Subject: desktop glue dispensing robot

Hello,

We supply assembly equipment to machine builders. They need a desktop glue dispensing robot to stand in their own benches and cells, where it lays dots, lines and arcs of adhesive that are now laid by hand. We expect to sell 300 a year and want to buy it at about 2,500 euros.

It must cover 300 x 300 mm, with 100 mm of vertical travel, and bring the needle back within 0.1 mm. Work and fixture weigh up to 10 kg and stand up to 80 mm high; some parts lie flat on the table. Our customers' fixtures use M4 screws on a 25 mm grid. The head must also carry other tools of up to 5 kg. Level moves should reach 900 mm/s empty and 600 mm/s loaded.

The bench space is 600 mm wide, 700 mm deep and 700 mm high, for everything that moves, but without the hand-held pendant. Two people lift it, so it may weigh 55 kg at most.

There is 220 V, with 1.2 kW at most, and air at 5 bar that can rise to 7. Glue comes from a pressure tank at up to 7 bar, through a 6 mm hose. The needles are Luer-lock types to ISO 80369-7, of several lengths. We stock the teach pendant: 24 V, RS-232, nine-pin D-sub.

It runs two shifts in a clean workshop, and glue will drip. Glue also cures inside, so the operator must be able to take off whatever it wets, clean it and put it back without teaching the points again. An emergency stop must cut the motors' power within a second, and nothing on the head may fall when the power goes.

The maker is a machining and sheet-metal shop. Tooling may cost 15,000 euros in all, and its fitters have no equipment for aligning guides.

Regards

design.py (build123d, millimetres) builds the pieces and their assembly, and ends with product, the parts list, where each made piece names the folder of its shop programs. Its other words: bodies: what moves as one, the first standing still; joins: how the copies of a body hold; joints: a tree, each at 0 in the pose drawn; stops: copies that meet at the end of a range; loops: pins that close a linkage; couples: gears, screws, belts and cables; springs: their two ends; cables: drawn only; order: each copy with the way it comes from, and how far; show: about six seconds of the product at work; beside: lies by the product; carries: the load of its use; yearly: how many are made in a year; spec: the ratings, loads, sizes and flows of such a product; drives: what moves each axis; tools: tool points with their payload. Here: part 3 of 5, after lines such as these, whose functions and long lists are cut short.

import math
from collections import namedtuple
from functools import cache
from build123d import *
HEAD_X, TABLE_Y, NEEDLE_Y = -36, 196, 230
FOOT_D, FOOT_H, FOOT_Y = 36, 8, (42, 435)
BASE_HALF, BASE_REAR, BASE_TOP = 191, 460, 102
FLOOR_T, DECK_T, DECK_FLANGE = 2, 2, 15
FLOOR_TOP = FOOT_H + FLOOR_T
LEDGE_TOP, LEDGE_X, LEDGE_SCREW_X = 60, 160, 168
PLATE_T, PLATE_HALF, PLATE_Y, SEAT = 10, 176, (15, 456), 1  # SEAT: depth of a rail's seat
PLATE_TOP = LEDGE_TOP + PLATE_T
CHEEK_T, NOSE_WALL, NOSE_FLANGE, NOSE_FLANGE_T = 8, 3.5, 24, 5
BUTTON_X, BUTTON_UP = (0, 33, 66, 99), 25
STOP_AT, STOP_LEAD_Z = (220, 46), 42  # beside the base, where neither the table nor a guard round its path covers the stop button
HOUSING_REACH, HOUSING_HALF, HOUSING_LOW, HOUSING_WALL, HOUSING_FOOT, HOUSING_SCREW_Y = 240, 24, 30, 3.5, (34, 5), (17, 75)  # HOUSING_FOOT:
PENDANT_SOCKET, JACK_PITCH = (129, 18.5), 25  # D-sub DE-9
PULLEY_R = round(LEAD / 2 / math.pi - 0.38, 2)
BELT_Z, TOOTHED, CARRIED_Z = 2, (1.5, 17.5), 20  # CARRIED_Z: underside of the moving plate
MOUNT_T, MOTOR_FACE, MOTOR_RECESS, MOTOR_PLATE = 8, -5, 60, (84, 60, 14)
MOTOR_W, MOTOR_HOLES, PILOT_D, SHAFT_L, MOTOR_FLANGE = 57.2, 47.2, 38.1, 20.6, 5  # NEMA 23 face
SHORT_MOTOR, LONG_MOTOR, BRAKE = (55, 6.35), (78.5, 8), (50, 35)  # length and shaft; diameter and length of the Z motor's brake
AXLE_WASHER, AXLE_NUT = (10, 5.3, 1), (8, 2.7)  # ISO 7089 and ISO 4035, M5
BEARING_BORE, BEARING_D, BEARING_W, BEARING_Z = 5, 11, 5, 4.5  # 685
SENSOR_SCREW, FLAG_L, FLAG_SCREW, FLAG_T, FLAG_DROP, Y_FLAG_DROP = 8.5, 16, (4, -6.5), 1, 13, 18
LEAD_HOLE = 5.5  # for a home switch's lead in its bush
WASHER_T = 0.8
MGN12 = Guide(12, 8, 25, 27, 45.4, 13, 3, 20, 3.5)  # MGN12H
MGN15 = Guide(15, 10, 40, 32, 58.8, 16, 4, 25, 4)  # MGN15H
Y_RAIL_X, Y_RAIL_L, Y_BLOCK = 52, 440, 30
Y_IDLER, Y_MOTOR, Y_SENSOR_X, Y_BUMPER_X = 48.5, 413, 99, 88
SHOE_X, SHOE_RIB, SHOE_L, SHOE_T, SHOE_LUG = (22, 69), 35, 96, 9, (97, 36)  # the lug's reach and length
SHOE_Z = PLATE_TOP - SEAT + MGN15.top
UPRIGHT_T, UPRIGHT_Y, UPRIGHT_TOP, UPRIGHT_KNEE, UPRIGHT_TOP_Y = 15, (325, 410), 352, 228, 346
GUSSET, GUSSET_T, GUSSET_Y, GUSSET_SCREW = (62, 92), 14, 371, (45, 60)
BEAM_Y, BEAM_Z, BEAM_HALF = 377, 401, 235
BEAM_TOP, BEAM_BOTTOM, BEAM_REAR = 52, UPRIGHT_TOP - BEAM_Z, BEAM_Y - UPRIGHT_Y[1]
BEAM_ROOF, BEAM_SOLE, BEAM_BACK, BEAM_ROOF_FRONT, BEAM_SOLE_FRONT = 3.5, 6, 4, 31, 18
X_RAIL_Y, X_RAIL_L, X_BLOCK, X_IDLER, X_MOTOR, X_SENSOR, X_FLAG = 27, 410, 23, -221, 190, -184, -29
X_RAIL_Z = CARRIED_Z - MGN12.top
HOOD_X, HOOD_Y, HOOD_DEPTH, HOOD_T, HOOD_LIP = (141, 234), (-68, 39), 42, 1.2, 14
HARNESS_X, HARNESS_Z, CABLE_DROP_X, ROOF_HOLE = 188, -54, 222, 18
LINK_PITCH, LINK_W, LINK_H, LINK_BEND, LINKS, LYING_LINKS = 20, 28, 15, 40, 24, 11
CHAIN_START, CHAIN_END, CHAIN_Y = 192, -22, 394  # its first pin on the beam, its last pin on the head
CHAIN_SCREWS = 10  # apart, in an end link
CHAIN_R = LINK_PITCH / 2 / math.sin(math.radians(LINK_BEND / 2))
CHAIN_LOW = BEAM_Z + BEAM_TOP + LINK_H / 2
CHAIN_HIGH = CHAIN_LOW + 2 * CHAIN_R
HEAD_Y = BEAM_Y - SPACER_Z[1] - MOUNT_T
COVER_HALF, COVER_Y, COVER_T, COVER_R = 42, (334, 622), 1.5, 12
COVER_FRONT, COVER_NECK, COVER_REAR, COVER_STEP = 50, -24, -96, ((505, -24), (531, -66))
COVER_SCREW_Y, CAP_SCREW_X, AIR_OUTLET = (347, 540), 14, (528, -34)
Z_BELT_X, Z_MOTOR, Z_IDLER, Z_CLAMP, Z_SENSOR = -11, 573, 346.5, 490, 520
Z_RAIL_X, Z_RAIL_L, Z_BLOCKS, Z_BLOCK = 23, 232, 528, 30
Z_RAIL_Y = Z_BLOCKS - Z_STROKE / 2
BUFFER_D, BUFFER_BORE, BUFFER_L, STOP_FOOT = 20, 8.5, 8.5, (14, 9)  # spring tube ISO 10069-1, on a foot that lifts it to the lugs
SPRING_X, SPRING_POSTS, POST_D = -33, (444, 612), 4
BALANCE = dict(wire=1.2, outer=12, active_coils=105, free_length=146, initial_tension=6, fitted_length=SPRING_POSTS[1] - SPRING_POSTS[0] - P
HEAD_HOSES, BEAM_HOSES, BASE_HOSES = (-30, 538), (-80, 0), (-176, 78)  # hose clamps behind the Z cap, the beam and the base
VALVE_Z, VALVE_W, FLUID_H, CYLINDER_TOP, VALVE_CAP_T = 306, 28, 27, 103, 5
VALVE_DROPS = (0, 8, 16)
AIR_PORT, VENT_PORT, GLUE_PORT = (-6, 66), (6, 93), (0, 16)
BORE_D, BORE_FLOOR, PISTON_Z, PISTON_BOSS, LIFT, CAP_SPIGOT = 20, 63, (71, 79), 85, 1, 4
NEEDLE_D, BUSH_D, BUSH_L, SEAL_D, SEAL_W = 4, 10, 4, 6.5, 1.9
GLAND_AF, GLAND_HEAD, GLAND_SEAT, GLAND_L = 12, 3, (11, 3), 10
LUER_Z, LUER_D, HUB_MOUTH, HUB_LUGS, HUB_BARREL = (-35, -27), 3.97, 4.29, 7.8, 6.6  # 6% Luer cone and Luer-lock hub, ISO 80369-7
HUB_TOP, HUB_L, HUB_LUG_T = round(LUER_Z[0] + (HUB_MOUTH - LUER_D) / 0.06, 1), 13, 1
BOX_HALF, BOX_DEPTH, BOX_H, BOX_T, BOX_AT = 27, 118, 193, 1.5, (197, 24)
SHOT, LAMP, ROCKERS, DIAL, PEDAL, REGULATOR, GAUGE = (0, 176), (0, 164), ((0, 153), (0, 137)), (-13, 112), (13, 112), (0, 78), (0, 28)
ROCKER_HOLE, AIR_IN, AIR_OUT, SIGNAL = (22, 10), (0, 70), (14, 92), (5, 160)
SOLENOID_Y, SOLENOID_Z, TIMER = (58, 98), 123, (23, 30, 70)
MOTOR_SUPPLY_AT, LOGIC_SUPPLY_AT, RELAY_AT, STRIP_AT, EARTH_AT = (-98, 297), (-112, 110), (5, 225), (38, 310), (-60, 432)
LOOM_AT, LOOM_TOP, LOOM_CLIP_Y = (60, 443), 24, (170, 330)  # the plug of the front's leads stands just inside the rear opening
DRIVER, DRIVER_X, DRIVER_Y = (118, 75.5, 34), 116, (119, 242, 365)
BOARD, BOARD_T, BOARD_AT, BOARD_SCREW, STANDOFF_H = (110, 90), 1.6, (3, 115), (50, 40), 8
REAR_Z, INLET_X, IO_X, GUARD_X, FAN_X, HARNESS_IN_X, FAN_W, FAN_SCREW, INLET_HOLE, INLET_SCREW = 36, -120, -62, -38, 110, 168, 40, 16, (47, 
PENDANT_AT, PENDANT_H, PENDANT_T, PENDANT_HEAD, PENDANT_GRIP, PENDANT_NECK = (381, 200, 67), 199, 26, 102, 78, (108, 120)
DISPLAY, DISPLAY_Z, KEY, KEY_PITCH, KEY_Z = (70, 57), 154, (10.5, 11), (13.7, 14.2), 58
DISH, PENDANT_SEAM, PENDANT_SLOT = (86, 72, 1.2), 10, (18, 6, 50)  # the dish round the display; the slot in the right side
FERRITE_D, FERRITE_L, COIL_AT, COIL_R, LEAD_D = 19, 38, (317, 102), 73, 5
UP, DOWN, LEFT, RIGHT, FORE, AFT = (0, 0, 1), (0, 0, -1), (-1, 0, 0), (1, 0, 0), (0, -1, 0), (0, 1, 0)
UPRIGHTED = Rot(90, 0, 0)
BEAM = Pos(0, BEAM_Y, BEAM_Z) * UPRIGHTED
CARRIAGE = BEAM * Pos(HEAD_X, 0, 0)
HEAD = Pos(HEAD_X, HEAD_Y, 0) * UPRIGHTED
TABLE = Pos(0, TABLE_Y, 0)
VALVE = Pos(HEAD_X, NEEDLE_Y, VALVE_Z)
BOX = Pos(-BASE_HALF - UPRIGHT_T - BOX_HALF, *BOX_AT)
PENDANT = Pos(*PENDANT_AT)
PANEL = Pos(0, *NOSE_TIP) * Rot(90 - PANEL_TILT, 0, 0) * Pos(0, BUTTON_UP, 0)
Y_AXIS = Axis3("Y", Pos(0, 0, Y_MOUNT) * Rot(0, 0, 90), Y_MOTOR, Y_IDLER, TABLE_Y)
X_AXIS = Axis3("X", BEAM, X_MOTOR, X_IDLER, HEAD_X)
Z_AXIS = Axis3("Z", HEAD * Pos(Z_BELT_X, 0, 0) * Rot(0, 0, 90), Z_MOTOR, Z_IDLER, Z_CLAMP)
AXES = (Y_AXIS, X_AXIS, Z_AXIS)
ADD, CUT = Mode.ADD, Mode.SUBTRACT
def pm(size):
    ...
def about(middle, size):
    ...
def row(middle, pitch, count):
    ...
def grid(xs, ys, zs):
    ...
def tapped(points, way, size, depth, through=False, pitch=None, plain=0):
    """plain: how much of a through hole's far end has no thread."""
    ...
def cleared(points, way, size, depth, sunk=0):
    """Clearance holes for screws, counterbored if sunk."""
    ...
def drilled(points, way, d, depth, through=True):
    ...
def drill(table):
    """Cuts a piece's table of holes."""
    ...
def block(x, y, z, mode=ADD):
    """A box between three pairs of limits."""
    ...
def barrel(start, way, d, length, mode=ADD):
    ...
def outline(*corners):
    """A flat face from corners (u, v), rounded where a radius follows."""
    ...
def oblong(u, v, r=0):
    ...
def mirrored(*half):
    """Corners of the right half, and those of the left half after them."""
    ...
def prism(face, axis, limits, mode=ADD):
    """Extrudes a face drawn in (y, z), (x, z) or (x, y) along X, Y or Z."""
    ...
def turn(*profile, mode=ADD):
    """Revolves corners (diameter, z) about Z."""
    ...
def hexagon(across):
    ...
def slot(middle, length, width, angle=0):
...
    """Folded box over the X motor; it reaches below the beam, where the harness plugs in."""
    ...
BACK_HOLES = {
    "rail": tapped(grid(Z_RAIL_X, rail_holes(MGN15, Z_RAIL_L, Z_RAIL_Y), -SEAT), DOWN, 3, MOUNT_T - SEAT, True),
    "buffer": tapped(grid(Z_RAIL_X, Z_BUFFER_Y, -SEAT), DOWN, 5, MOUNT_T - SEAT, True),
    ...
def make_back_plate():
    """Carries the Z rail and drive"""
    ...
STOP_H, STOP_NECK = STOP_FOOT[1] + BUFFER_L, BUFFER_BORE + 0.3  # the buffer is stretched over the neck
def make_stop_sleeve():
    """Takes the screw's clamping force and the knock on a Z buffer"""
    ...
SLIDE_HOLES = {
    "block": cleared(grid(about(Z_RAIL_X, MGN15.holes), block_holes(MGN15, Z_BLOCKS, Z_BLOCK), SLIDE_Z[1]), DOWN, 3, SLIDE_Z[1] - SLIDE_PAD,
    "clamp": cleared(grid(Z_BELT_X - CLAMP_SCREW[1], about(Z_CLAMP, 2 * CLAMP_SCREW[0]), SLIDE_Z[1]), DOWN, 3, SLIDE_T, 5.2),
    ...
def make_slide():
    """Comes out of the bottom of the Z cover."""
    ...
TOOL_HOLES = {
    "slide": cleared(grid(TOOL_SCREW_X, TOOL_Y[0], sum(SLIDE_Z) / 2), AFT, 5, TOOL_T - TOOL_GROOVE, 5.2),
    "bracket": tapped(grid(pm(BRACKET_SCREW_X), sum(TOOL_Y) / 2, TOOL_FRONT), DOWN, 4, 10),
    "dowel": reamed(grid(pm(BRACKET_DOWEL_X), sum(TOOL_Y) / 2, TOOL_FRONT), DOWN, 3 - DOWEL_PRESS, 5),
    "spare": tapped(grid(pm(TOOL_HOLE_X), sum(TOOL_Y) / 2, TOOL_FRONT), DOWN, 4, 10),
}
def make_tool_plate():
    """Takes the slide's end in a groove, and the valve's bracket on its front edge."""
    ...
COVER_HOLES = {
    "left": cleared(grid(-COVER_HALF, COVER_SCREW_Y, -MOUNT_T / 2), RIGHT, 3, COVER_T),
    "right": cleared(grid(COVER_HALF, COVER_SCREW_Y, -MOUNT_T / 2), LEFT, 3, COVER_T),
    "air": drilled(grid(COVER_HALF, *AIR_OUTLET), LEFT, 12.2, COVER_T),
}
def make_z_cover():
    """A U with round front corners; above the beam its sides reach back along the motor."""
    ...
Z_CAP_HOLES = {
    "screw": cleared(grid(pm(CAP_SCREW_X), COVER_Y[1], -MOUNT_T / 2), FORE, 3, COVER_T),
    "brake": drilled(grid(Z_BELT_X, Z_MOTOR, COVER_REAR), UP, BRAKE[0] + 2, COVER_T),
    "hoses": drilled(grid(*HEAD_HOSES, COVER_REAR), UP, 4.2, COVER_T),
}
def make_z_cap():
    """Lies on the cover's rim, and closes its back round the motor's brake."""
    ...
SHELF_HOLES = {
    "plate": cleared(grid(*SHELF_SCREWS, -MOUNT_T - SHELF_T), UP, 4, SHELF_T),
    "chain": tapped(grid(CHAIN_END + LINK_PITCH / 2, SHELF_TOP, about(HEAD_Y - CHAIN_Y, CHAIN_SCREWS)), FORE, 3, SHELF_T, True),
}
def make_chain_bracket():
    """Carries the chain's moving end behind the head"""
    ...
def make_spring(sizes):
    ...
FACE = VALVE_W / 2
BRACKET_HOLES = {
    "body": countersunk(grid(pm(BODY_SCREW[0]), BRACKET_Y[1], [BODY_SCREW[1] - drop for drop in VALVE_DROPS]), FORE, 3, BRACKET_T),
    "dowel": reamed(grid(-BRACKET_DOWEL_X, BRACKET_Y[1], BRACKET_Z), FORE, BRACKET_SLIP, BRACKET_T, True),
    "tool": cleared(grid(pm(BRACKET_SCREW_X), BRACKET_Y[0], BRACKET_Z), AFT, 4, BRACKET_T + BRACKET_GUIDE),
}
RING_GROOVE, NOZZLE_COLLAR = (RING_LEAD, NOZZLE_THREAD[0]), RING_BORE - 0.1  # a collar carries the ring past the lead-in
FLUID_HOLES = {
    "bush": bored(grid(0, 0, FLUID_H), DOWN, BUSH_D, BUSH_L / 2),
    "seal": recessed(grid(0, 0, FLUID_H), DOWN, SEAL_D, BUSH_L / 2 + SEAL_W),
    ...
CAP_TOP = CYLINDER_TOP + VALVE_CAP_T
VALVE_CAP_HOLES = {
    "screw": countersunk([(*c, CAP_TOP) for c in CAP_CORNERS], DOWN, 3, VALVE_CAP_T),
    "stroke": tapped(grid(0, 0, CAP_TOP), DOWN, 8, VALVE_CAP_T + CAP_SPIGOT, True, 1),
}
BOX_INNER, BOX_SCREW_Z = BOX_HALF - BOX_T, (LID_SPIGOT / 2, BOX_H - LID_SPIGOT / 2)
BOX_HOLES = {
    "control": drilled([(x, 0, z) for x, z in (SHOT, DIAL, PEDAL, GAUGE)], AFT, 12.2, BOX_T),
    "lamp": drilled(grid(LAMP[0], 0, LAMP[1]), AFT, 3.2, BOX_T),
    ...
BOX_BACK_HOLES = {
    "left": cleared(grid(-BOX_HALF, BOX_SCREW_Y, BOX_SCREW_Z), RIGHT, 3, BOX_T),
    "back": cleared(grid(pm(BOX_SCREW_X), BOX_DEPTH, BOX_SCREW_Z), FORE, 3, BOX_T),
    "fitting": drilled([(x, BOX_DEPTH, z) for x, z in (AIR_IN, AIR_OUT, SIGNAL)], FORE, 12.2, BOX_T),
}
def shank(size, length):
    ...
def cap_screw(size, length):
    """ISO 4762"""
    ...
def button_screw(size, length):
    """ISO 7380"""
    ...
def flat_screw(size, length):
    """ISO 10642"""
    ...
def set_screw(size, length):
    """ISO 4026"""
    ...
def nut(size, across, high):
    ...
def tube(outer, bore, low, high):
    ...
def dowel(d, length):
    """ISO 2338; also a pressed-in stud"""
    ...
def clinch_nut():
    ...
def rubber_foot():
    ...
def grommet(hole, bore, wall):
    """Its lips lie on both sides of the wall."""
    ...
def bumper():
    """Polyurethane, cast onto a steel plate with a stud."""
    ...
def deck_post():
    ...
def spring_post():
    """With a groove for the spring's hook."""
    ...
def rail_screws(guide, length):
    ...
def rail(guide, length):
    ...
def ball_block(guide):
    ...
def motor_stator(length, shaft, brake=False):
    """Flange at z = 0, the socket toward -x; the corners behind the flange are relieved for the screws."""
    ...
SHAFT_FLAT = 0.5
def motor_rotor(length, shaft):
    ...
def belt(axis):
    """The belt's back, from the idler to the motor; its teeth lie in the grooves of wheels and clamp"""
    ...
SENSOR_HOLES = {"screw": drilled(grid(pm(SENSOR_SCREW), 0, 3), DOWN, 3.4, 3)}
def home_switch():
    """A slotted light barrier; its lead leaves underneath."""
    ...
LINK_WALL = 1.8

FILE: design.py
LINK_HOLES = {"screw": cleared(grid(LINK_PITCH / 2, pm(CHAIN_SCREWS / 2), LINK_WALL - LINK_H / 2), DOWN, 3, LINK_WALL)}


@cache
def chain_link(end=False):
    """Eyes at x = 0 and pins a pitch further on. An end link has one bar only, with holes for its screws."""
    half, r, inner = LINK_W / 2, LINK_H / 2, LINK_W / 2 - 4
    with BuildPart() as link:
        prism(slot((LINK_PITCH / 2, 0), LINK_PITCH + LINK_H, LINK_H), "Y", pm(half))
        block((-r, LINK_PITCH + r), pm(inner), (LINK_WALL - r, r if end else r - LINK_WALL), CUT)
        for x in (0, LINK_PITCH):
            block(about(x, LINK_PITCH - 7) if x else (-r, LINK_PITCH / 2 - 3.5), pm(inner), pm(r), CUT)
        block((LINK_PITCH, LINK_PITCH + r), pm(inner), pm(r), CUT)
        barrel((0, -half + 1.9, 0), AFT, LINK_H + 1, LINK_W - 3.8, CUT)
        barrel((0, -half, 0), AFT, 4.2, LINK_W, CUT)
        for hand in pm(1):
            barrel((LINK_PITCH, hand * (half - 2.1), 0), (0, hand, 0), LINK_H + 1, 3, CUT)
            barrel((LINK_PITCH, hand * (half - 2.1), 0), (0, hand, 0), 4, 1.4)
        drill(LINK_HOLES if end else {})
    return link.part


# ================================================================ bought panel parts: the panel's face is z = 0
def panel_part(thread, depth, *front, bore=0):
    """A threaded body behind the panel and a profile (diameter, z) before it."""
    with BuildPart() as part:
        turn((bore, -depth), (thread - 1, -depth), (thread, 0.5 - depth), (thread, 0), *front, (bore, front[-1][1]))
    return part.part


BUTTON_DEPTH, STOP_DEPTH, SMALL_DEPTH = 24, 42, 14


@cache
def push_button():
    return panel_part(16, BUTTON_DEPTH, (19, 0), (19, 0.8), (16.5, 2), (13, 2), (13, 0.8), (12.4, 0.8), (12.4, 1.6))


def stop_button():
    return panel_part(22, STOP_DEPTH, (29, 0), (29, 7), (24, 7), (24, 12), (32, 14), (32, 20, 1.5), (24, 24, 10), (10, 25))


def shot_button():
    return panel_part(12, SMALL_DEPTH, (17, 0), (16, 2), (12, 2), (12, 10), (11, 10), (11, 17, 2))


def timer():
    """The shot timer hangs on the bush of its own potentiometer."""
    with BuildPart() as module:
        prism(oblong(pm(TIMER[0] / 2), pm(TIMER[1] / 2), 2), "Z", (-TIMER[2], -BOX_T))
        turn((0, -BOX_T), (12, -BOX_T), (12, 3), (6, 3), (6, 12.5), (5, 13), (0, 13))
    return module.part


def timer_dial():
    with BuildPart() as knob:
        turn((17, 0.5), (21, 0.5), (21, 4), (16, 6), (14, 17, 1), (0, 17), (0, 13), (5.98, 13), (5.98, 3.5), (17, 3.5))
    return knob.part


def gauge():
    return panel_part(12, SMALL_DEPTH, (38, 0), (38, 18, 2), (34, 18), (34, 16.5))


@cache
def round_socket():
    return panel_part(12, SMALL_DEPTH, (16, 0), (16, 2), (14, 2), (14, 6), (9, 6), (9, 1))


@cache
def round_plug():
    with BuildPart() as plug:
        turn((0, 1), (8.4, 1), (9, 1.5), (9, 6), (15, 6), (15, 13), (12, 13), (11, 22), (6, 28), (0, 28))
    return plug.part


@cache
def bulkhead():
    return panel_part(12, SMALL_DEPTH, (16, 0), (16, 4), (11, 4), (11, 10), (9, 10), (9, 12), bore=2.5)


ELBOW_OUT, ELBOW_UP = 8, 15


def bulkhead_elbow():
    with BuildPart() as elbow:
        add(panel_part(12, 10, (15, 0), (15, 3), (11, 3), (11, ELBOW_OUT + 5, 3)))
        barrel((0, 0, ELBOW_OUT), AFT, 9.5, ELBOW_UP)
        barrel((0, 0, ELBOW_OUT), DOWN, 2.5, ELBOW_OUT + 10, CUT)
        barrel((0, -1, ELBOW_OUT), AFT, 2.5, ELBOW_UP + 1, CUT)
    return elbow.part


@cache
def port_elbow(d, rise):
    """M5, with a push-in or clamp end toward +y."""
    with BuildPart() as elbow:
        prism(hexagon(8), "Z", (0, 3))
        turn(*shank(5, 3.5), (5, 3), (d - 1, 3), (d - 1, ELBOW_OUT + d / 2 + 1, 2), (0, ELBOW_OUT + d / 2 + 1))
        barrel((0, 0, ELBOW_OUT + 0.5), AFT, d, rise)
        barrel((0, 0, ELBOW_OUT + 1), DOWN, 2.5, ELBOW_OUT + 5, CUT)
        barrel((0, -1, ELBOW_OUT + 0.5), AFT, 2.4, rise + 1, CUT)
    return elbow.part


HARNESS_DEPTH, HARNESS_OUT, HARNESS_UP, HARNESS_PLUG = 13, 17, 24, 34


@cache
def harness_socket():
    return panel_part(20, HARNESS_DEPTH, (24, 0), (24, 2), (20, 2), (20, 7), (14, 7), (14, 1))


def harness_plug(angled):
    with BuildPart() as plug:
        end = [(19, HARNESS_OUT + 9, 4), (0, HARNESS_OUT + 9)] if angled else [(19, HARNESS_PLUG - 6), (15, HARNESS_PLUG), (0, HARNESS_PLUG)]
        turn((0, 1), (13.4, 1), (14, 1.5), (14, 7), (23, 7), (23, 12), (19, 12), *end)
        if angled:
            barrel((0, 0, HARNESS_OUT), AFT, 16, HARNESS_UP)
    return plug.part


def lamp():
    with BuildPart() as led:
        turn((0, -8), (3, -8), (3, -4), (3.9, -BOX_T - 0.05), (3.1, -BOX_T - 0.05), (3.1, 0), (5, 0), (4, 2, 1), (0, 2))
    return led.part


@cache
def rocker():
    (wide, high), catch = ROCKER_HOLE, -BOX_T - 0.05
    with BuildPart() as switch:
        block(pm(wide / 2 - 0.1), pm(high / 2 - 0.1), (-SMALL_DEPTH, 0))
        prism(outline(*mirrored((wide / 2 - 0.2, -7), (wide / 2 + 0.5, catch))), "Y", pm(2))
        prism(oblong(pm(wide / 2 + 2), pm(high / 2 + 1.5), 1), "Z", (0, 1.5))
        prism(outline((-9, 1.5), (9, 1.5), (9, 6), (0, 3.5), (-9, 2.5)), "Y", pm(4))
    return switch.part


REGULATOR_BODY = (15, 44)


def regulator():
    with BuildPart() as body:
        prism(oblong(pm(REGULATOR_BODY[0] + 1), pm(REGULATOR_BODY[0]), 3), "Z", (-REGULATOR_BODY[1], -BOX_T))
        turn((0, -BOX_T), (28, -BOX_T), (28, 8), (25, 8), (26, 10), (24, 32, 3), (12, 32), (12, 30), (0, 30))
    return body.part


def d_shell(grown=0):
    return outline(*mirrored((7.4 + grown, -4.1 - grown, 2), (8.8 + grown, 4.1 + grown, 2)))


D_HOLES = {"jack": drilled(grid(pm(JACK_PITCH / 2), 0, 1), DOWN, 3.2, 1)}
D_PLUG_L, D_BODY = 43, 9


def d_socket():
    with BuildPart() as socket:
        prism(oblong(pm(15.5), pm(6.3), 1), "Z", (0, 1))
        prism(d_shell(), "Z", (-D_BODY, 6))
        drill(D_HOLES)
    return socket.part


@cache
def jack_post():
    with BuildPart() as post:
        prism(hexagon(4.75), "Z", (0, 5))
        turn(*shank(3, 6), (3, 0), (0, 0))
    return post.part


@cache
def d_plug():
    """Moulded hood with two thumb screws; it stands on the socket's flange."""
    with BuildPart() as plug:
        prism(outline(*mirrored((16, 1), (16, 22, 2), (8, 24, 2), (6, 33, 2))), "Y", pm(7.5))
        turn((0, 33), (9.5, 33), (7.5, D_PLUG_L), (0, D_PLUG_L))
        prism(d_shell(-0.02), "Z", (1, 6.5), CUT)
        for x in pm(JACK_PITCH / 2):
            barrel((x, 0, 20), UP, 4.6, 21)
            barrel((x, 0, 1), UP, 5.8, 5.5, CUT)
    return plug.part


RELIEF_D = 7
RELIEF_R = PENDANT_AT[2] + 1 - D_PLUG_L - RELIEF_D / 2


def bend_relief():
    """The soft tail of the pendant's plug, which curves onto the bench."""
    with BuildPart() as tail:
        with BuildSketch(Plane.XY.offset(D_PLUG_L)):
            Circle(RELIEF_D / 2)
        revolve(axis=Axis((RELIEF_R, 0, D_PLUG_L), AFT), revolution_arc=90)
    return tail.part


INLET_DEPTH = 32
INLET_HOLES = {"screw": drilled(grid(pm(INLET_SCREW), 0, 3), DOWN, 3.4, 3)}


def mains_inlet():
    """IEC 60320 C14, with rocker, fuse drawer and filter."""
    with BuildPart() as inlet:
        block(pm(INLET_HOLE[0] / 2 - 0.3), pm(INLET_HOLE[1] / 2 - 0.3), (-INLET_DEPTH, 0))
        prism(oblong(pm(INLET_SCREW + 5), pm(16), 5), "Z", (0, 3))
        prism(outline((-21, -12), (-9, -12), (-4.5, -7), (-4.5, 7), (-9, 12), (-21, 12)), "Z", (-14, 3), CUT)
        for x, y in ((-15, -7), (-15, 7), (-11, 0)):
            block(about(x, 4), about(y, 2), (-14, -1))
        block((-2, 6), pm(11), (3, 4))
        prism(outline((-9, 3), (9, 3), (9, 7), (-9, 4)), "X", (9, 20))
        drill(INLET_HOLES)
    return inlet.part


FAN_T = 20
FAN_HOLES = {"screw": drilled(grid(pm(FAN_SCREW), pm(FAN_SCREW), 0), DOWN, 3.5, FAN_T)}


def fan():
    with BuildPart() as frame:
        prism(oblong(pm(FAN_W / 2), pm(FAN_W / 2), 3), "Z", (-FAN_T, 0))
        barrel((0, 0, 0), DOWN, FAN_W - 2, FAN_T, CUT)
        barrel((0, 0, -1), DOWN, 20, FAN_T - 2)
        block(pm(FAN_W / 2 - 0.5), pm(1), (-3, -1))
        with Locations(*[Rot(0, 0, 360 / 7 * k) * Pos(13.5, 0, -11) * Rot(35, 0, 0) for k in range(7)]):
            Box(9, 0.8, 12)
        drill(FAN_HOLES)
    return frame.part


# ================================================================ bought electrics and pneumatics
TERMINAL_H = 14


def supply_threads(size):
    thread, points = SUPPLY_SCREWS[size]
    return {"screw": tapped(points, UP, thread, 5)}


def supply(size):
    """Enclosed switching supply, with its terminals on a step at one end."""
    length, wide, high = size
    with BuildPart() as case:
        block(pm(wide / 2), pm(length / 2), (0, high))
        block(pm(wide / 2 - 3), (-length / 2, 14 - length / 2), (TERMINAL_H, high), CUT)
        for y in row(8, 8, (length - 40) // 8):
            block(pm(wide / 2 - 12), about(y, 3), (high - 1, high), CUT)
        drill(supply_threads(size))
    return case.part


def foot_holes(points):
    return {"screw": drilled(points, DOWN, 3.4, 3)}


@cache
def stepper_driver():
    """On its heat sink, with plug-in terminals along the side toward -x."""
    length, wide, high = DRIVER
    with BuildPart() as case:
        block(pm(wide / 2), pm(length / 2), (0, 3))
        block((12 - wide / 2, wide / 2), pm(length / 2 - 10), (3, high))
        block((-wide / 2, 0), pm(length / 2 - 14), (3, TERMINAL_H + 6))
        drill(foot_holes(DRIVER_SCREWS))
    return case.part


RELAY_H, STRIP_H = 26, 16


def relay():
    with BuildPart() as case:
        prism(oblong(pm(8), pm(27), 3), "Z", (0, 3))
        block(pm(14), pm(16), (0, RELAY_H))
        drill(foot_holes(RELAY_SCREWS))
    return case.part


def terminal_strip():
    with BuildPart() as strip:
        block(pm(11), pm(37), (0, 3))
        block(pm(11), pm(27), (3, STRIP_H))
        for y in row(0, 13, 5):
            block(pm(11), about(y, 1.5), (STRIP_H, STRIP_H + 3))
        drill(foot_holes(STRIP_SCREWS))
    return strip.part


LOOM_PLUG, LOOM_FLOOR = (34, 9), 6


def loom_socket():
    with BuildPart() as socket:
        prism(oblong(pm(27), pm(7), 2), "Z", (0, 3))
        prism(oblong(pm(LOOM_PLUG[0] / 2 + 1.5), pm(LOOM_PLUG[1] / 2 + 1.5), 1), "Z", (0, 14))
        prism(oblong(pm(LOOM_PLUG[0] / 2 - 0.01), pm(LOOM_PLUG[1] / 2 - 0.01), 1), "Z", (LOOM_FLOOR, 14), CUT)
        drill(foot_holes(LOOM_SCREWS))
    return socket.part


def loom_plug():
    with BuildPart() as plug:
        prism(oblong(pm(LOOM_PLUG[0] / 2), pm(LOOM_PLUG[1] / 2), 1), "Z", (LOOM_FLOOR, LOOM_TOP))
        chamfer(plug.faces().sort_by(Axis.Z)[0].edges(), 0.5)
    return plug.part


LOOM_CLIP_H = 6


@cache
def loom_clip():
    with BuildPart() as clip:
        prism(oblong(pm(20), (0, LOOM_CLIP_H), 0.5), "Y", pm(8))
        block(pm(18.5), pm(8), (1, LOOM_CLIP_H - 1), CUT)
    return clip.part


SOLENOID = ((5.5, BOX_INNER), about(sum(SOLENOID_Y) / 2, 52), about(SOLENOID_Z, 26))
SOLENOID_HOLES = {"screw": tapped(grid(BOX_INNER, SOLENOID_Y, SOLENOID_Z), LEFT, 3, 6)}


def solenoid_valve():
    with BuildPart() as case:
        prism(oblong(*SOLENOID[1:], 2), "X", SOLENOID[0])
        drill(SOLENOID_HOLES)
    return case.part


CLIP_BORE = 4.5


@cache
def hose_clip():
    with BuildPart() as clip:
        block(pm(9), pm(10), (0, 1))
        prism(oblong(pm(4.6), (0.5, 8.8), 2), "Y", pm(7))
        barrel((0, -10, CLIP_BORE), AFT, 6.2, 20, CUT)
    return clip.part


HOSE_CLAMP, AIR_BORE, GLUE_BORE = (22, 10, 8), (6, 4), (-6, 6)  # a bore's place and diameter
HOSE_CLAMP_HOLES = {"screw": cleared(grid(0, 0, HOSE_CLAMP[2]), DOWN, 3, HOSE_CLAMP[2])}


@cache
def hose_clamp():
    wide, length, high = HOSE_CLAMP
    with BuildPart() as clamp:
        prism(oblong(pm(wide / 2), (0, high), 1), "Y", pm(length / 2))
        for x, d in (AIR_BORE, GLUE_BORE):
            barrel((x, -length / 2, high / 2), AFT, d, length, CUT)
        drill(HOSE_CLAMP_HOLES)
    return clamp.part


def needle_hub():
    """Its 6% socket wedges on the nozzle's cone; two lugs stand out at its mouth."""
    low, under = HUB_TOP - HUB_L, HUB_TOP - HUB_LUG_T
    cone = lambda z: (LUER_D + 0.06 * (z - LUER_Z[0]), z)
    with BuildPart() as hub:
        turn((0.8, low), (3.6, low), (5.4, low + 4), (HUB_BARREL, under - 2), (HUB_BARREL, under), (HUB_LUGS, under), (HUB_LUGS, HUB_TOP), cone(HUB_TOP), cone(HUB_TOP - 7.5), (0.8, HUB_TOP - 8.5))
        for hand in pm(1):
            block(pm(HUB_LUGS), (hand * (HUB_BARREL / 2 + 0.05), hand * HUB_LUGS), (under, HUB_TOP), CUT)
    return hub.part


def pendant_case():
    """Two shells that meet in a seam; the face is dished round the display."""
    face = outline(*mirrored((PENDANT_GRIP / 2, 0, 9), (PENDANT_GRIP / 2, PENDANT_NECK[0], 8), (PENDANT_HEAD / 2, PENDANT_NECK[1], 8), (PENDANT_HEAD / 2, PENDANT_H, 10)))
    with BuildSketch() as seam:
        add(face)
        offset(amount=-0.6, mode=CUT)
    with BuildPart() as case:
        prism(face, "Y", (0, PENDANT_T))
        fillet([edge for side in case.faces().filter_by(Axis.Y) for edge in side.edges()], 4)
        prism(seam.sketch, "Y", about(PENDANT_SEAM, 0.8), CUT)
        rims = (oblong(pm(DISH[0] / 2), about(DISPLAY_Z, DISH[1]), 8), oblong(pm(DISPLAY[0] / 2 + 1), about(DISPLAY_Z, DISPLAY[1] + 2), 2))
        loft([Plane.XZ.offset(-depth) * rim for rim, depth in zip(rims, (0, DISH[2]))], ruled=True, mode=CUT)
        prism(oblong(pm(DISPLAY[0] / 2), about(DISPLAY_Z, DISPLAY[1]), 1), "Y", (0, 3), CUT)
        prism(keypad_outline(), "Y", (0, 1.5), CUT)
        prism(oblong(about(*PENDANT_SLOT[:2]), about(DISPLAY_Z, PENDANT_SLOT[2]), 2), "X", (PENDANT_HEAD / 2 - 3, PENDANT_HEAD / 2), CUT)
        prism(Pos(0, PENDANT_T / 2) * d_shell(), "Z", (-5, 0))
    return case.part


def keypad_outline():
    return oblong(pm(2 * KEY_PITCH[0] + 0.5), about(KEY_Z, 7 * KEY_PITCH[1] + 1), 1.5)


def pendant_display():
    with BuildPart() as glass:
        prism(oblong(pm(DISPLAY[0] / 2), about(DISPLAY_Z, DISPLAY[1]), 1), "Y", (1.5, 3))
    return glass.part


def pendant_keys():
    with BuildPart() as keys:
        prism(keypad_outline(), "Y", (1, 1.5))
        for x, _, z in grid(row(0, KEY_PITCH[0], 4), 0, row(KEY_Z, KEY_PITCH[1], 7)):
            prism(oblong(about(x, KEY[0]), about(z, KEY[1]), 1.2), "Y", (-1, 1))
    return keys.part


def pendant_overlay():
    """The dark sheet between the keys."""
    with BuildPart() as sheet:
        prism(keypad_outline(), "Y", (0, 1))
        for x, _, z in grid(row(0, KEY_PITCH[0], 4), 0, row(KEY_Z, KEY_PITCH[1], 7)):
            prism(oblong(about(x, KEY[0] + 0.2), about(z, KEY[1] + 0.2), 1.2), "Y", (0, 1), CUT)
    return sheet.part


@cache
def ferrite():
    with BuildPart() as sleeve:
        half = FERRITE_L / 2
        turn((LEAD_D, -half), (FERRITE_D, -half, 3), (FERRITE_D, half, 3), (LEAD_D, half))
    return sleeve.part

# ================================================================ the chain rolls along the beam
def chain_spot(run, centre):
    """(x, z) that far along the pins' path, whose half circle stands at centre."""
    lying = CHAIN_START - centre
    if run < lying:
        return (CHAIN_START - run, CHAIN_LOW)
    if (swept := (run - lying) / CHAIN_R) < math.pi:
        return (centre - CHAIN_R * math.sin(swept), CHAIN_LOW + CHAIN_R * (1 - math.cos(swept)))
    return (centre + (swept - math.pi) * CHAIN_R, CHAIN_HIGH)


def root(rising, low, high):
    for _ in range(32):
        middle = (low + high) / 2
        low, high = (low, middle) if rising(middle) > 0 else (middle, high)
    return middle


def chain_pins(centre):
    runs = [0]
    for _ in range(LINKS):
        last = chain_spot(runs[-1], centre)
        runs.append(root(lambda run: math.dist(chain_spot(run, centre), last) - LINK_PITCH, runs[-1], runs[-1] + 1.3 * LINK_PITCH))
    return [chain_spot(run, centre) for run in runs]


@cache
def chain_links(shift):
    """Each link's x, z and heading, with the head moved by shift."""
    pins = chain_pins(root(lambda centre: chain_pins(centre)[-1][0] - HEAD_X - CHAIN_END - shift, -BEAM_HALF, 0))
    headings = [math.degrees(math.atan2(abs(b[1] - a[1]), b[0] - a[0])) for a, b in zip(pins, pins[1:])]
    return [(*pin, heading) for pin, heading in zip(pins, headings + [0])]


def chain_bend(k, shift=0):
    links = chain_links(shift)
    return links[k - 1][2] - links[k][2]


# ================================================================ places of all copies
def facing(point, out, across=None):
    return Plane(point, x_dir=across, z_dir=out).location


def seats(frame, holes, lift=0):
    """Where the screws of these holes stand: on the counterbore's floor, or lift before the holes' mouths."""
    way = Vector(holes.way)
    return [frame * facing(Vector(point) + way * (holes.sunk - lift), -way) for point in holes.points]


def pins(frame, holes, sunk):
    return seats(frame, holes, -sunk)


def behind(places, wall, high):
    """Nuts on the far side of a panel."""
    return [at * Pos(0, 0, -wall - high) for at in places]


HERE, HANDS = Location(), pm(1)
HALF_TURN = Rot(0, 0, 180)
OTHER_END = Pos(0, BASE_REAR, 0) * HALF_TURN
MOTOR_TURN = (90, 90, 0)  # the Y motor's socket looks to the right, the others look down
MOTORS = [axis.frame * Pos(axis.motor, 0, 0) for axis in AXES]
STATORS = [at * Pos(0, 0, MOTOR_FACE) * Rot(0, 0, turn_) for at, turn_ in zip(MOTORS, MOTOR_TURN)]
IDLERS = [axis.frame * Pos(axis.idler, 0, 0) for axis in AXES]
CLAMPS = [axis.frame * Pos(axis.clamp, 0, 0) for axis in AXES]
MOTOR_SCREWS = motor_holes(0, 0)["motor"]
SHAFTS = (SHORT_MOTOR[1], SHORT_MOTOR[1], LONG_MOTOR[1])
Y_RAILS = [Pos(x, NEEDLE_Y, PLATE_TOP - SEAT) * Rot(0, 0, 90) for x in pm(Y_RAIL_X)]
X_RAILS = [BEAM * Pos(0, y, X_RAIL_Z) for y in pm(X_RAIL_Y)]
Z_RAIL = HEAD * Pos(Z_RAIL_X, Z_RAIL_Y, -SEAT) * Rot(0, 0, 90)
SHOES = [TABLE, TABLE * HALF_TURN]
SENSORS = [Pos(Y_SENSOR_X, Y_HOME, PLATE_TOP) * Rot(0, 0, 90), BEAM * Pos(X_SENSOR, 0, 0), Z_AXIS.frame * Pos(Z_SENSOR, 0, 0)]
FLAGS = [CARRIAGE * Pos(X_FLAG, 0, CARRIED_Z), Z_AXIS.frame * Pos(Z_SENSOR, 0, CARRIED_Z)]
Y_FLAG = TABLE * Pos(Y_SENSOR_X, 0, SHOE_Z + SHOE_T + FLAG_T) * Rot(0, 0, -90)
GUSSETS = [Pos(-BASE_HALF, GUSSET_Y, UPRIGHT_TOP), Pos(BASE_HALF, GUSSET_Y, UPRIGHT_TOP) * HALF_TURN]
BEAM_CAPS = [BEAM * HALF_TURN, BEAM]
STOP_BLOCKS = [Pos(x, y, 0) * Rot(0, 0, 180 * (y > NEEDLE_Y)) for x, y, _ in grid(pm(Y_BUMPER_X), Y_STOP_Y, 0)]
BUFFERS, DECK_POSTS, SADDLE_SEATS = seats(HEAD, BACK_HOLES["buffer"]), seats(HERE, PLATE_HOLES["post"]), seats(TABLE, SADDLE_HOLES["shoe"])
CHAIN = [Pos(x, CHAIN_Y, z) * Rot(0, -heading, 0) for x, z, heading in chain_links(0)]
CHAIN_ENDS = [CHAIN[0] * Rot(180, 0, 0), CHAIN[-1]]
BUTTONS, STOP = [PANEL * Pos(x, 0, 0) for x in BUTTON_X], Pos(*STOP_AT, BASE_TOP)
D_SOCKET = Pos(PENDANT_SOCKET[0], 0, PENDANT_SOCKET[1]) * UPRIGHTED
D_PLUGS = [D_SOCKET, PENDANT * Pos(0, PENDANT_T / 2, 1) * Rot(0, 180, 0)]
REAR = lambda x: facing((x, REAR_FACE, REAR_Z), AFT, LEFT)
HARNESS = [REAR(HARNESS_IN_X), BEAM * facing((HARNESS_X, HOOD_Y[0], HARNESS_Z), FORE, RIGHT)]
ANGLED_PLUG = HARNESS[0] * Rot(0, 0, 30)
FLOOR = lambda at: Pos(*at, FLOOR_TOP)
DRIVERS = [FLOOR((DRIVER_X, y)) for y in DRIVER_Y]
MOTION_BOARD = Pos(*BOARD_AT, FOOT_H + STANDOFF_H)
FLOOR_STUDS = [Pos(*point) for point in FLOOR_HOLES["stud"].points]
EARTH_STUDS = [Pos(*EARTH_AT, FOOT_H), facing(REAR_HOLES["earth"].points[0], FORE)]
BOX_FRONT = lambda at: BOX * Pos(at[0], 0, at[1]) * UPRIGHTED
BOX_BACK = lambda at: BOX * facing((at[0], BOX_DEPTH, at[1]), AFT, LEFT)
LIDS = [BOX, BOX * Pos(0, 0, BOX_H) * Rot(0, 180, 0)]
SMALL_NUT = 2.5
VALVE_FACE = lambda at, lean: VALVE * Pos(at[0], -FACE, at[1]) * UPRIGHTED * Rot(0, 0, -lean)
AIR_ELBOWS, GLUE_ELBOW = [VALVE_FACE(AIR_PORT, 12), VALVE_FACE(VENT_PORT, 20)], VALVE_FACE(GLUE_PORT, 10)
HEAD_ELBOW = HEAD * facing((COVER_HALF, *AIR_OUTLET), RIGHT, DOWN) * Rot(0, 0, -70)
HOSE_CLAMPS = [HEAD * facing((*HEAD_HOSES, COVER_REAR), DOWN, FORE), BEAM * facing((*BEAM_HOSES, BEAM_REAR), DOWN, RIGHT), facing(REAR_HOLES["hoses"].points[0], AFT, RIGHT)]
FERRITES = [facing((188, -84, FERRITE_D / 2), (1, 0.25, 0)), facing((316, 194, FERRITE_D / 2), (1, 0.3, 0))]

PLACES = {
    "Left side": [HERE], "Right side": [HERE], "Nose": [HERE], "Fascia": [PANEL], "Left cheek": [HERE], "Right cheek": [HERE],
    "Stop housing": [HERE], "Housing screw": seats(HERE, HOUSING_HOLES["side"]),
    "Base plate": [HERE], "Deck": [HERE], "Floor": [HERE], "Rear panel": [HERE],
    "Foot": [Pos(*point) for point in FLOOR_HOLES["foot"].points],
    "Foot screw": seats(HERE, FLOOR_HOLES["foot"], 3),
    "Floor screw": seats(HERE, FLOOR_HOLES["side"]),
    "Base plate screw": seats(HERE, PLATE_HOLES["side"]),
    "Nose screw": [at for hand in HANDS for at in seats(HERE, side_holes(hand)["nose"])],
    "Cheek screw": [at for hand in HANDS for at in seats(HERE, cheek_holes(hand)["nose"])],
    "Deck nut": [at * Rot(180, 0, 0) for name in ("left", "right", "rear") for at in pins(HERE, DECK_HOLES[name], DECK_T)],
    "Deck screw": [at for hand in HANDS for at in seats(HERE, side_holes(hand)["deck"])],
    "Deck post": DECK_POSTS, "Deck post screw": seats(HERE, DECK_HOLES["post"]),
    "Plate dowel": [at for hand in HANDS for at in pins(HERE, side_holes(hand)["plate dowel"], 6)],
    "Rear screw": seats(HERE, REAR_HOLES["side"]),
    "Rear deck screw": seats(HERE, REAR_HOLES["deck"]),

    "Y motor": STATORS[:1], "Y rotor": [MOTORS[0] * Pos(0, 0, MOTOR_FACE)],
    "X motor": STATORS[1:2], "X rotor": [MOTORS[1] * Pos(0, 0, MOTOR_FACE)],
    "Z motor": STATORS[2:], "Z rotor": [MOTORS[2] * Pos(0, 0, MOTOR_FACE)],
    "Motor plate": MOTORS[:1], "Motor plate screw": seats(MOTORS[0], MOTOR_PLATE_HOLES["ear"]),
    "Pulley": MOTORS[:2], "Z pulley": MOTORS[2:], "Idler": IDLERS, "Axle": IDLERS, "Axle sleeve": IDLERS,
    "Axle washer": [at * Pos(0, 0, z - AXLE_WASHER[2]) for at in IDLERS[1:] for z in (0, -MOUNT_T)],
    "Axle nut": behind(IDLERS[1:], MOUNT_T + AXLE_WASHER[2], AXLE_NUT[1]),
    "Flange": [at * Pos(0, 0, z) * Rot(flip, 0, 0) for at in MOTORS + IDLERS for z, flip in zip(TOOTHED, (180, 0))],
    "Bearing inner ring": [at * Pos(0, 0, BEARING_Z + k * BEARING_W) for at in IDLERS for k in (0, 1)],
    "Set screw": [seat for at, shaft in zip(MOTORS, SHAFTS) for holes in PULLEY_HOLES.values() for seat in seats(at, holes, shaft / 2 - SHAFT_FLAT + 4 - PULLEY_R)],
    "Motor screw": [seat for at in MOTORS for seat in seats(at, MOTOR_SCREWS, MOTOR_FLANGE)],
    "Y belt": IDLERS[:1], "X belt": IDLERS[1:2], "Z belt": IDLERS[2:],
    "Belt clamp": CLAMPS, "Clamp dowel": [pin for at in CLAMPS for pin in pins(at, CLAMP_HOLES["dowel"], 5)],
    "Clamp screw": seats(TABLE, SADDLE_HOLES["clamp"]) + seats(CARRIAGE, CARRIAGE_HOLES["clamp"]) + seats(HEAD, SLIDE_HOLES["clamp"]),
    "Home switch": SENSORS, "Lead bush": [*SENSORS, facing((BASE_HALF + 1, STOP_AT[1], STOP_LEAD_Z), RIGHT)],  # the last is for the stop button's lead
    "Switch screw": [seat for at in SENSORS for seat in seats(at, SENSOR_HOLES["screw"])],
    "Y flag": [Y_FLAG], "Flag": FLAGS,
    "Flag screw": seats(TABLE, SHOE_HOLES["flag"], FLAG_T) + [seat for at in FLAGS for seat in seats(at, FLAG_HOLES["screw"])],
    "Stop block": STOP_BLOCKS, "Stop block screw": [seat for at in STOP_BLOCKS for seat in seats(at, STOP_BLOCK_HOLES["plate"])],
    "Bumper": [seat for at in STOP_BLOCKS for seat in seats(at, STOP_BLOCK_HOLES["bumper"])] + [seat for at in BEAM_CAPS for seat in seats(at, CAP_HOLES["bumper"])],
    "Stop sleeve": BUFFERS, "Buffer": [at * Pos(0, 0, STOP_FOOT[1]) for at in BUFFERS], "Buffer screw": [at * Pos(0, 0, STOP_H) for at in BUFFERS],

    "Y rail": Y_RAILS,
    "Y rail screw": [seat for at in Y_RAILS for seat in seats(at, rail_screws(MGN15, Y_RAIL_L))],
    "Y block": [at * Pos(x, 0, 0) for at in Y_RAILS for x in about(TABLE_Y - NEEDLE_Y, 2 * Y_BLOCK)],
    "Riser": [Pos(0, Y_IDLER, 0)], "Riser washer": seats(HERE, PLATE_HOLES["riser"], RISER_T), "Riser screw": seats(HERE, PLATE_HOLES["riser"], RISER_T + WASHER_T),
    "Shoe": SHOES, "Shoe screw": [seat for at in SHOES for seat in seats(at, SHOE_HOLES["block"])],
    "Shoe dowel": [pin for at in SHOES for pin in pins(at, SHOE_HOLES["dowel"], 6)],
    "Saddle": [TABLE], "Saddle washer": SADDLE_SEATS, "Saddle screw": [at * Pos(0, 0, WASHER_T) for at in SADDLE_SEATS],
    "Table": [TABLE], "Table screw": seats(TABLE, TABLE_HOLES["saddle"]), "Table dowel": pins(TABLE, SADDLE_HOLES["dowel"], 6),
    "Y cover": [HERE], "Y cover screw": seats(HERE, Y_COVER_HOLES["screw"]),
    "End block": [HERE, OTHER_END], "End block screw": seats(HERE, DECK_HOLES["block"]),

    "Left upright": [HERE], "Right upright": [HERE],
    "Upright screw": [at for hand in HANDS for at in seats(HERE, side_holes(hand)["upright"])],
    "Upright dowel": [at for hand in HANDS for at in pins(HERE, upright_holes(hand)["dowel"], 6)],
    "Beam": [BEAM], "Beam screw": seats(BEAM, BEAM_HOLES["upright"]._replace(way=FORE), BEAM_SOLE),
    "Beam dowel": [at for hand in HANDS for at in pins(HERE, upright_holes(hand)["beam dowel"], 6)],
    "Left gusset": GUSSETS[:1], "Right gusset": GUSSETS[1:],
    "Gusset screw": [seat for at in GUSSETS for holes in gusset_holes(False).values() for seat in seats(at, holes)],
    "X rail": X_RAILS,
    "X rail screw": [seat for at in X_RAILS for seat in seats(at, rail_screws(MGN12, X_RAIL_L))],
    "X block": [at * Pos(x, 0, 0) for at in X_RAILS for x in about(HEAD_X, 2 * X_BLOCK)],
    "Carriage": [CARRIAGE], "Carriage screw": seats(CARRIAGE, CARRIAGE_HOLES["block"]),
    "Beam cap": BEAM_CAPS, "Beam cap screw": [seat for at in BEAM_CAPS for seat in seats(at, CAP_HOLES["beam"])],
    "Beam cover": [BEAM], "Beam cover screw": seats(BEAM, FRONT_HOLES["screw"]),
    "Motor hood": [BEAM], "Hood screw": seats(BEAM, HOOD_HOLES["screw"]),
    "Grommet": seats(BEAM, BEAM_HOLES["access"])[-1:], "Chain link": CHAIN[1:-1], "Chain end": CHAIN_ENDS,
    "Chain screw": [seat for at in CHAIN_ENDS for seat in seats(at, LINK_HOLES["screw"])],

    "Head spacer": [CARRIAGE], "Spacer screw": seats(CARRIAGE, SPACER_HOLES["plate"]), "Spacer dowel": pins(CARRIAGE, SPACER_HOLES["dowel"], 6),
    "Lip screw": seats(CARRIAGE, CARRIAGE_HOLES["upper"]) + seats(CARRIAGE, CARRIAGE_HOLES["lower"]),
    "Back plate": [HEAD], "Z rail": [Z_RAIL], "Z rail screw": seats(Z_RAIL, rail_screws(MGN15, Z_RAIL_L)),
    "Z block": [Z_RAIL * Pos(x, 0, 0) for x in about(Z_BLOCKS - Z_RAIL_Y, 2 * Z_BLOCK)],
    "Slide": [HEAD], "Slide screw": seats(HEAD, SLIDE_HOLES["block"]),
    "Spring post": seats(HEAD, BACK_HOLES["post"]) + seats(HEAD, SLIDE_HOLES["post"]),
    "Balance spring": [Pos(HEAD_X + SPRING_X, HEAD_Y - CARRIED_Z / 2, SPRING_POSTS[0] + POST_D / 2)],
    "Tool plate": [HEAD], "Tool plate screw": seats(HEAD, TOOL_HOLES["slide"]), "Tool dowel": pins(HEAD, TOOL_HOLES["dowel"], 5),
    "Z cover": [HEAD], "Z cap": [HEAD],
    "Z cover screw": seats(HEAD, COVER_HOLES["left"]) + seats(HEAD, COVER_HOLES["right"]) + seats(HEAD, Z_CAP_HOLES["screw"]),
    "Chain bracket": [HEAD], "Chain bracket screw": seats(HEAD, SHELF_HOLES["plate"]),
    "Head elbow": [HEAD_ELBOW],
    "Hose clip": [BOX * facing((BOX_HALF, y, 167), RIGHT, AFT) for y in (24, 102)],
    "Hose clamp": HOSE_CLAMPS, "Hose clamp screw": [seat for at in HOSE_CLAMPS for seat in seats(at, HOSE_CLAMP_HOLES["screw"])],
    "Hose clamp nut": [at * Rot(180, 0, 0) for at in pins(HEAD, Z_CAP_HOLES["hoses"], COVER_T) + pins(HERE, REAR_HOLES["hoses"], FLOOR_T)],

    **{name: [VALVE] for name in ("Valve bracket", "Fluid body", "Valve cylinder", "Valve cap", "Stroke screw", "Piston", "Valve needle", "Nozzle", "Needle hub", "Cannula", "Luer nut")},
    "Guide bush": [VALVE * Pos(0, 0, FLUID_H - BUSH_L / 2)], "Gland": [VALVE * Pos(0, 0, BORE_FLOOR)],
    "Needle seal": [VALVE * Pos(0, 0, z - SEAL_W / 2) for z in (FLUID_H - BUSH_L / 2, BORE_FLOOR - GLAND_L)],
    "Piston seal": [VALVE * Pos(0, 0, sum(PISTON_Z) / 2)], "Nozzle seal": [VALVE * Pos(0, 0, sum(RING_GROOVE) / 2)],
    "Closing spring": [VALVE * Pos(0, 0, PISTON_Z[1])], "Lock nut": [VALVE * Pos(0, 0, CAP_TOP)],
    "Tie screw": seats(VALVE, FLUID_HOLES["tie"]), "Valve cap screw": seats(VALVE, VALVE_CAP_HOLES["screw"]),
    "Body screw": seats(VALVE, BRACKET_HOLES["body"])[::len(VALVE_DROPS)], "Bracket screw": seats(VALVE, BRACKET_HOLES["tool"]), "Tag screw": seats(VALVE, FLUID_HOLES["tag"]),
    "Air elbow": AIR_ELBOWS, "Glue elbow": [GLUE_ELBOW],

    "Button": BUTTONS, "Button nut": behind(BUTTONS, NOSE_WALL, 3), "Stop button": [STOP], "Stop nut": behind([STOP], HOUSING_WALL, 5),
    "Pendant socket": [D_SOCKET], "Jack post": seats(D_SOCKET, D_HOLES["jack"]), "Pendant plug": D_PLUGS, "Bend relief": D_PLUGS[1:], "Ferrite": FERRITES,
    **{name: [PENDANT] for name in ("Pendant", "Pendant display", "Pendant keys", "Pendant overlay")},
    "Mains inlet": [REAR(INLET_X)], "Inlet screw": seats(REAR(INLET_X), INLET_HOLES["screw"]),
    "Inlet nut": [at * Rot(180, 0, 0) for at in pins(HERE, REAR_HOLES["inlet"], FLOOR_T)],
    "Fan": [REAR(FAN_X) * Pos(0, 0, -FLOOR_T)], "Fan screw": seats(HERE, REAR_HOLES["fan"]),
    "Fan nut": [at * Rot(180, 0, 0) for at in pins(HERE, REAR_HOLES["fan"], FLOOR_T + FAN_T)],
    "Harness socket": HARNESS, "Harness nut": behind(HARNESS[:1], FLOOR_T, 3) + behind(HARNESS[1:], HOOD_T, 3),
    "Angled plug": [ANGLED_PLUG], "Straight plug": HARNESS[1:],
    "Guard socket": [REAR(GUARD_X)], "Signal socket": [REAR(IO_X), BOX_BACK(SIGNAL), BOX_FRONT(PEDAL)], "Signal plug": [REAR(IO_X), BOX_BACK(SIGNAL)],
    "Motor supply": [FLOOR(MOTOR_SUPPLY_AT) * HALF_TURN], "Logic supply": [FLOOR(LOGIC_SUPPLY_AT) * HALF_TURN],
    "Supply screw": seats(HERE, FLOOR_HOLES["48 V"]), "Logic supply screw": seats(HERE, FLOOR_HOLES["24 V"]),
    "Stepper driver": DRIVERS, "Relay": [FLOOR(RELAY_AT)], "Terminal strip": [FLOOR(STRIP_AT)],
    "Loom socket": [FLOOR(LOOM_AT)], "Loom plug": [FLOOR(LOOM_AT)], "Loom clip": [facing((LOOM_AT[0], y, LEDGE_TOP), DOWN, RIGHT) for y in LOOM_CLIP_Y],
    "Floor stud": FLOOR_STUDS, "Stud nut": [at * Pos(0, 0, FLOOR_T + 3) for at in FLOOR_STUDS],
    "Motion board": [MOTION_BOARD], "Standoff": [Pos(*point) for point in FLOOR_HOLES["standoff"].points], "Board screw": seats(MOTION_BOARD, BOARD_HOLES["screw"]),
    "Earth stud": EARTH_STUDS, "Earth nut": [at * Pos(0, 0, FLOOR_T) for at in EARTH_STUDS], "Bond nut": [EARTH_STUDS[0] * Pos(0, 0, FLOOR_T + 3.2)],
    "Bond screw": seats(HERE, PLATE_HOLES["earth"]),

    "Controller case": [BOX], "Controller back": [BOX], "Controller lid": LIDS, "Solenoid valve": [BOX], "Timer": [BOX_FRONT(DIAL)],
    "Case screw": seats(BOX, BOX_HOLES["right"]) + seats(BOX, BOX_BACK_HOLES["left"]) + seats(BOX, BOX_BACK_HOLES["back"]),
    "Unit screw": seats(BOX, BOX_HOLES["solenoid"]), "Hanger screw": seats(BOX, BOX_HOLES["hanger"]),
    "Stay screw": seats(BOX, BOX_HOLES["stay"]), "Stay": seats(HERE, side_holes(-1)["stay"]),
    "Shot button": [BOX_FRONT(SHOT)], "Lamp": [BOX_FRONT(LAMP)], "Power rocker": [BOX_FRONT(ROCKERS[0])], "Mode rocker": [BOX_FRONT(ROCKERS[1])],
    "Timer dial": [BOX_FRONT(DIAL)], "Gauge": [BOX_FRONT(GAUGE)], "Regulator": [BOX_FRONT(REGULATOR)], "Regulator nut": [BOX_FRONT(REGULATOR)],
    "Bulkhead": [BOX_BACK(AIR_IN), BOX_BACK(AIR_OUT)],
    "Panel nut": [BOX_FRONT(DIAL)] + behind([BOX_FRONT(at) for at in (SHOT, PEDAL, GAUGE)] + [BOX_BACK(at) for at in (AIR_IN, AIR_OUT, SIGNAL)], BOX_T, SMALL_NUT)
    + behind([REAR(IO_X)], FLOOR_T, SMALL_NUT) + behind([HEAD_ELBOW], COVER_T, SMALL_NUT) + behind([REAR(GUARD_X)], FLOOR_T, SMALL_NUT),
}
PLACES["Bearing outer ring"] = PLACES["Bearing inner ring"]


def placed(name, piece):
    return [at * piece for at in PLACES[name]]


if __name__ == "__main__":
    assembly = Compound(children=[
        *placed("Left side", make_side(-1)),  # Left side
        *placed("Right side", make_side(1)),  # Right side
        *placed("Nose", make_nose()),  # Nose
        *placed("Fascia", make_fascia()),  # Fascia
        *placed("Left cheek", make_cheek(-1)),  # Left cheek
        *placed("Right cheek", make_cheek(1)),  # Right cheek
        *placed("Stop housing", make_stop_housing()),  # Stop housing
        *placed("Housing screw", button_screw(4, 12)),  # Housing screw
        *placed("Base plate", make_base_plate()),  # Base plate
        *placed("Deck", make_deck()),  # Deck
        *placed("Floor", make_floor()),  # Floor
        *placed("Rear panel", make_rear_panel()),  # Rear panel
        *placed("Foot", rubber_foot()),  # Foot
        *placed("Foot screw", button_screw(4, 12)),  # Foot screw
        *placed("Floor screw", button_screw(4, 8)),  # Floor screw
        *placed("Base plate screw", cap_screw(5, 16)),  # Base plate screw
        *placed("Plate dowel", dowel(6, 16)),  # Plate dowel
        *placed("Nose screw", flat_screw(4, 12)),  # Nose screw
        *placed("Cheek screw", flat_screw(4, 16)),  # Cheek screw
        *placed("Deck nut", clinch_nut()),  # Deck nut
        *placed("Deck screw", button_screw(3, 8)),  # Deck screw
        *placed("Deck post", deck_post()),  # Deck post
        *placed("Deck post screw", button_screw(4, 8)),  # Deck post screw
        *placed("Rear screw", button_screw(4, 10)),  # Rear screw
        *placed("Rear deck screw", button_screw(3, 6)),  # Rear deck screw
        *placed("Y motor", motor_stator(*SHORT_MOTOR)),  # Y motor
        *placed("Y rotor", motor_rotor(*SHORT_MOTOR)),  # Y rotor
        *placed("X motor", motor_stator(*SHORT_MOTOR)),  # X motor
        *placed("X rotor", motor_rotor(*SHORT_MOTOR)),  # X rotor
        *placed("Z motor", motor_stator(*LONG_MOTOR, brake=True)),  # Z motor
        *placed("Z rotor", motor_rotor(*LONG_MOTOR)),  # Z rotor
        *placed("Motor plate", make_motor_plate()),  # Motor plate
        *placed("Motor plate screw", cap_screw(4, 16)),  # Motor plate screw
        *placed("Pulley", make_pulley(SHORT_MOTOR[1])),  # Pulley
        *placed("Z pulley", make_pulley(LONG_MOTOR[1])),  # Z pulley
        *placed("Idler", make_idler()),  # Idler
        *placed("Flange", make_flange()),  # Flange
        *placed("Axle", make_axle()),  # Axle
        *placed("Axle sleeve", make_axle_sleeve()),  # Axle sleeve
        *placed("Axle washer", tube(*AXLE_WASHER[:2], 0, AXLE_WASHER[2])),  # Axle washer
        *placed("Axle nut", nut(5, *AXLE_NUT)),  # Axle nut
        *placed("Bearing inner ring", tube(6.9, BEARING_BORE, 0, BEARING_W)),  # Bearing inner ring
        *placed("Bearing outer ring", tube(BEARING_D, 7.3, 0, BEARING_W)),  # Bearing outer ring
        *placed("Set screw", set_screw(3, 4)),  # Set screw
        *placed("Motor screw", cap_screw(4, 10)),  # Motor screw
        *placed("Y belt", belt(Y_AXIS)),  # Y belt
        *placed("X belt", belt(X_AXIS)),  # X belt
        *placed("Z belt", belt(Z_AXIS)),  # Z belt
        *placed("Belt clamp", make_belt_clamp()),  # Belt clamp
        *placed("Clamp dowel", dowel(3, 8)),  # Clamp dowel
        *placed("Clamp screw", cap_screw(3, 10)),  # Clamp screw
        *placed("Home switch", home_switch()),  # Home switch
        *placed("Switch screw", cap_screw(3, 8)),  # Switch screw
        *placed("Lead bush", tube(LEAD_HOLE + 0.08, 3.1, -MOUNT_T, 0)),  # Lead bush
        *placed("Y flag", make_flag(Y_FLAG_DROP)),  # Y flag
        *placed("Flag", make_flag(FLAG_DROP)),  # Flag
        *placed("Flag screw", button_screw(3, 6)),  # Flag screw
        *placed("Stop block", make_stop_block()),  # Stop block
        *placed("Stop block screw", cap_screw(6, 25)),  # Stop block screw
        *placed("Bumper", bumper()),  # Bumper
        *placed("Stop sleeve", make_stop_sleeve()),  # Stop sleeve
        *placed("Buffer", tube(BUFFER_D, BUFFER_BORE, 0, BUFFER_L)),  # Buffer
        *placed("Buffer screw", button_screw(5, 25)),  # Buffer screw

        *placed("Y rail", rail(MGN15, Y_RAIL_L)),  # Y rail
        *placed("Y rail screw", cap_screw(3, 10)),  # Y rail screw
        *placed("Y block", ball_block(MGN15)),  # Y block
        *placed("Riser", make_riser()),  # Riser
        *placed("Riser screw", cap_screw(4, 12)),  # Riser screw
        *placed("Riser washer", tube(9, 4.3, 0, WASHER_T)),  # Riser washer
        *placed("Shoe", make_shoe()),  # Shoe
        *placed("Shoe screw", cap_screw(3, 8)),  # Shoe screw
        *placed("Shoe dowel", dowel(4, 10)),  # Shoe dowel
        *placed("Saddle", make_saddle()),  # Saddle
        *placed("Saddle screw", cap_screw(4, 12)),  # Saddle screw
        *placed("Saddle washer", tube(9, 4.3, 0, WASHER_T)),  # Saddle washer
        *placed("Table", make_table()),  # Table
        *placed("Table screw", cap_screw(5, 12)),  # Table screw
        *placed("Table dowel", dowel(4, 12)),  # Table dowel
        *placed("Y cover", make_y_cover()),  # Y cover
        *placed("Y cover screw", flat_screw(3, 10)),  # Y cover screw
        *placed("End block", make_end_block()),  # End block
        *placed("End block screw", button_screw(4, 8)),  # End block screw
        *placed("Left upright", make_upright(-1)),  # Left upright
        *placed("Right upright", make_upright(1)),  # Right upright
        *placed("Upright screw", cap_screw(6, 14)),  # Upright screw
        *placed("Upright dowel", dowel(6, 12)),  # Upright dowel
        *placed("Beam", make_beam()),  # Beam
        *placed("Beam screw", cap_screw(8, 20)),  # Beam screw
        *placed("Beam dowel", dowel(6, 12)),  # Beam dowel
        *placed("Left gusset", make_gusset(False)),  # Left gusset
        *placed("Right gusset", make_gusset(True)),  # Right gusset
        *placed("Gusset screw", cap_screw(5, 16)),  # Gusset screw
        *placed("X rail", rail(MGN12, X_RAIL_L)),  # X rail
        *placed("X rail screw", cap_screw(3, 8)),  # X rail screw
        *placed("X block", ball_block(MGN12)),  # X block
        *placed("Carriage", make_carriage()),  # Carriage
        *placed("Carriage screw", cap_screw(3, 8)),  # Carriage screw
        *placed("Beam cap", make_beam_cap()),  # Beam cap
        *placed("Beam cap screw", cap_screw(5, 12)),  # Beam cap screw
        *placed("Beam cover", make_beam_cover()),  # Beam cover
        *placed("Beam cover screw", button_screw(3, 8)),  # Beam cover screw
        *placed("Motor hood", make_hood()),  # Motor hood
        *placed("Hood screw", button_screw(3, 6)),  # Hood screw
        *placed("Grommet", grommet(ROOF_HOLE, 15, BEAM_ROOF)),  # Grommet
        *placed("Chain link", chain_link()),  # Chain link
        *placed("Chain end", chain_link(True)),  # Chain end
        *placed("Chain screw", button_screw(3, 5)),  # Chain screw
        *placed("Head spacer", make_head_spacer()),  # Head spacer
        *placed("Spacer screw", cap_screw(5, 16)),  # Spacer screw
        *placed("Spacer dowel", dowel(4, 12)),  # Spacer dowel
        *placed("Lip screw", cap_screw(4, 12)),  # Lip screw
        *placed("Back plate", make_back_plate()),  # Back plate
        *placed("Z rail", rail(MGN15, Z_RAIL_L)),  # Z rail
        *placed("Z rail screw", cap_screw(3, 10)),  # Z rail screw
        *placed("Z block", ball_block(MGN15)),  # Z block
        *placed("Slide", make_slide()),  # Slide
        *placed("Slide screw", cap_screw(3, 12)),  # Slide screw
        *placed("Spring post", spring_post()),  # Spring post
        *placed("Balance spring", make_spring(BALANCE)),  # Balance spring
        *placed("Tool plate", make_tool_plate()),  # Tool plate
        *placed("Tool plate screw", cap_screw(5, 14)),  # Tool plate screw
        *placed("Tool dowel", dowel(3, 10)),  # Tool dowel
        *placed("Z cover", make_z_cover()),  # Z cover
        *placed("Z cap", make_z_cap()),  # Z cap
        *placed("Z cover screw", button_screw(3, 6)),  # Z cover screw
        *placed("Chain bracket", make_chain_bracket()),  # Chain bracket
        *placed("Chain bracket screw", button_screw(4, 10)),  # Chain bracket screw
        *placed("Head elbow", bulkhead_elbow()),  # Head elbow
        *placed("Hose clip", hose_clip()),  # Hose clip
        *placed("Hose clamp", hose_clamp()),  # Hose clamp
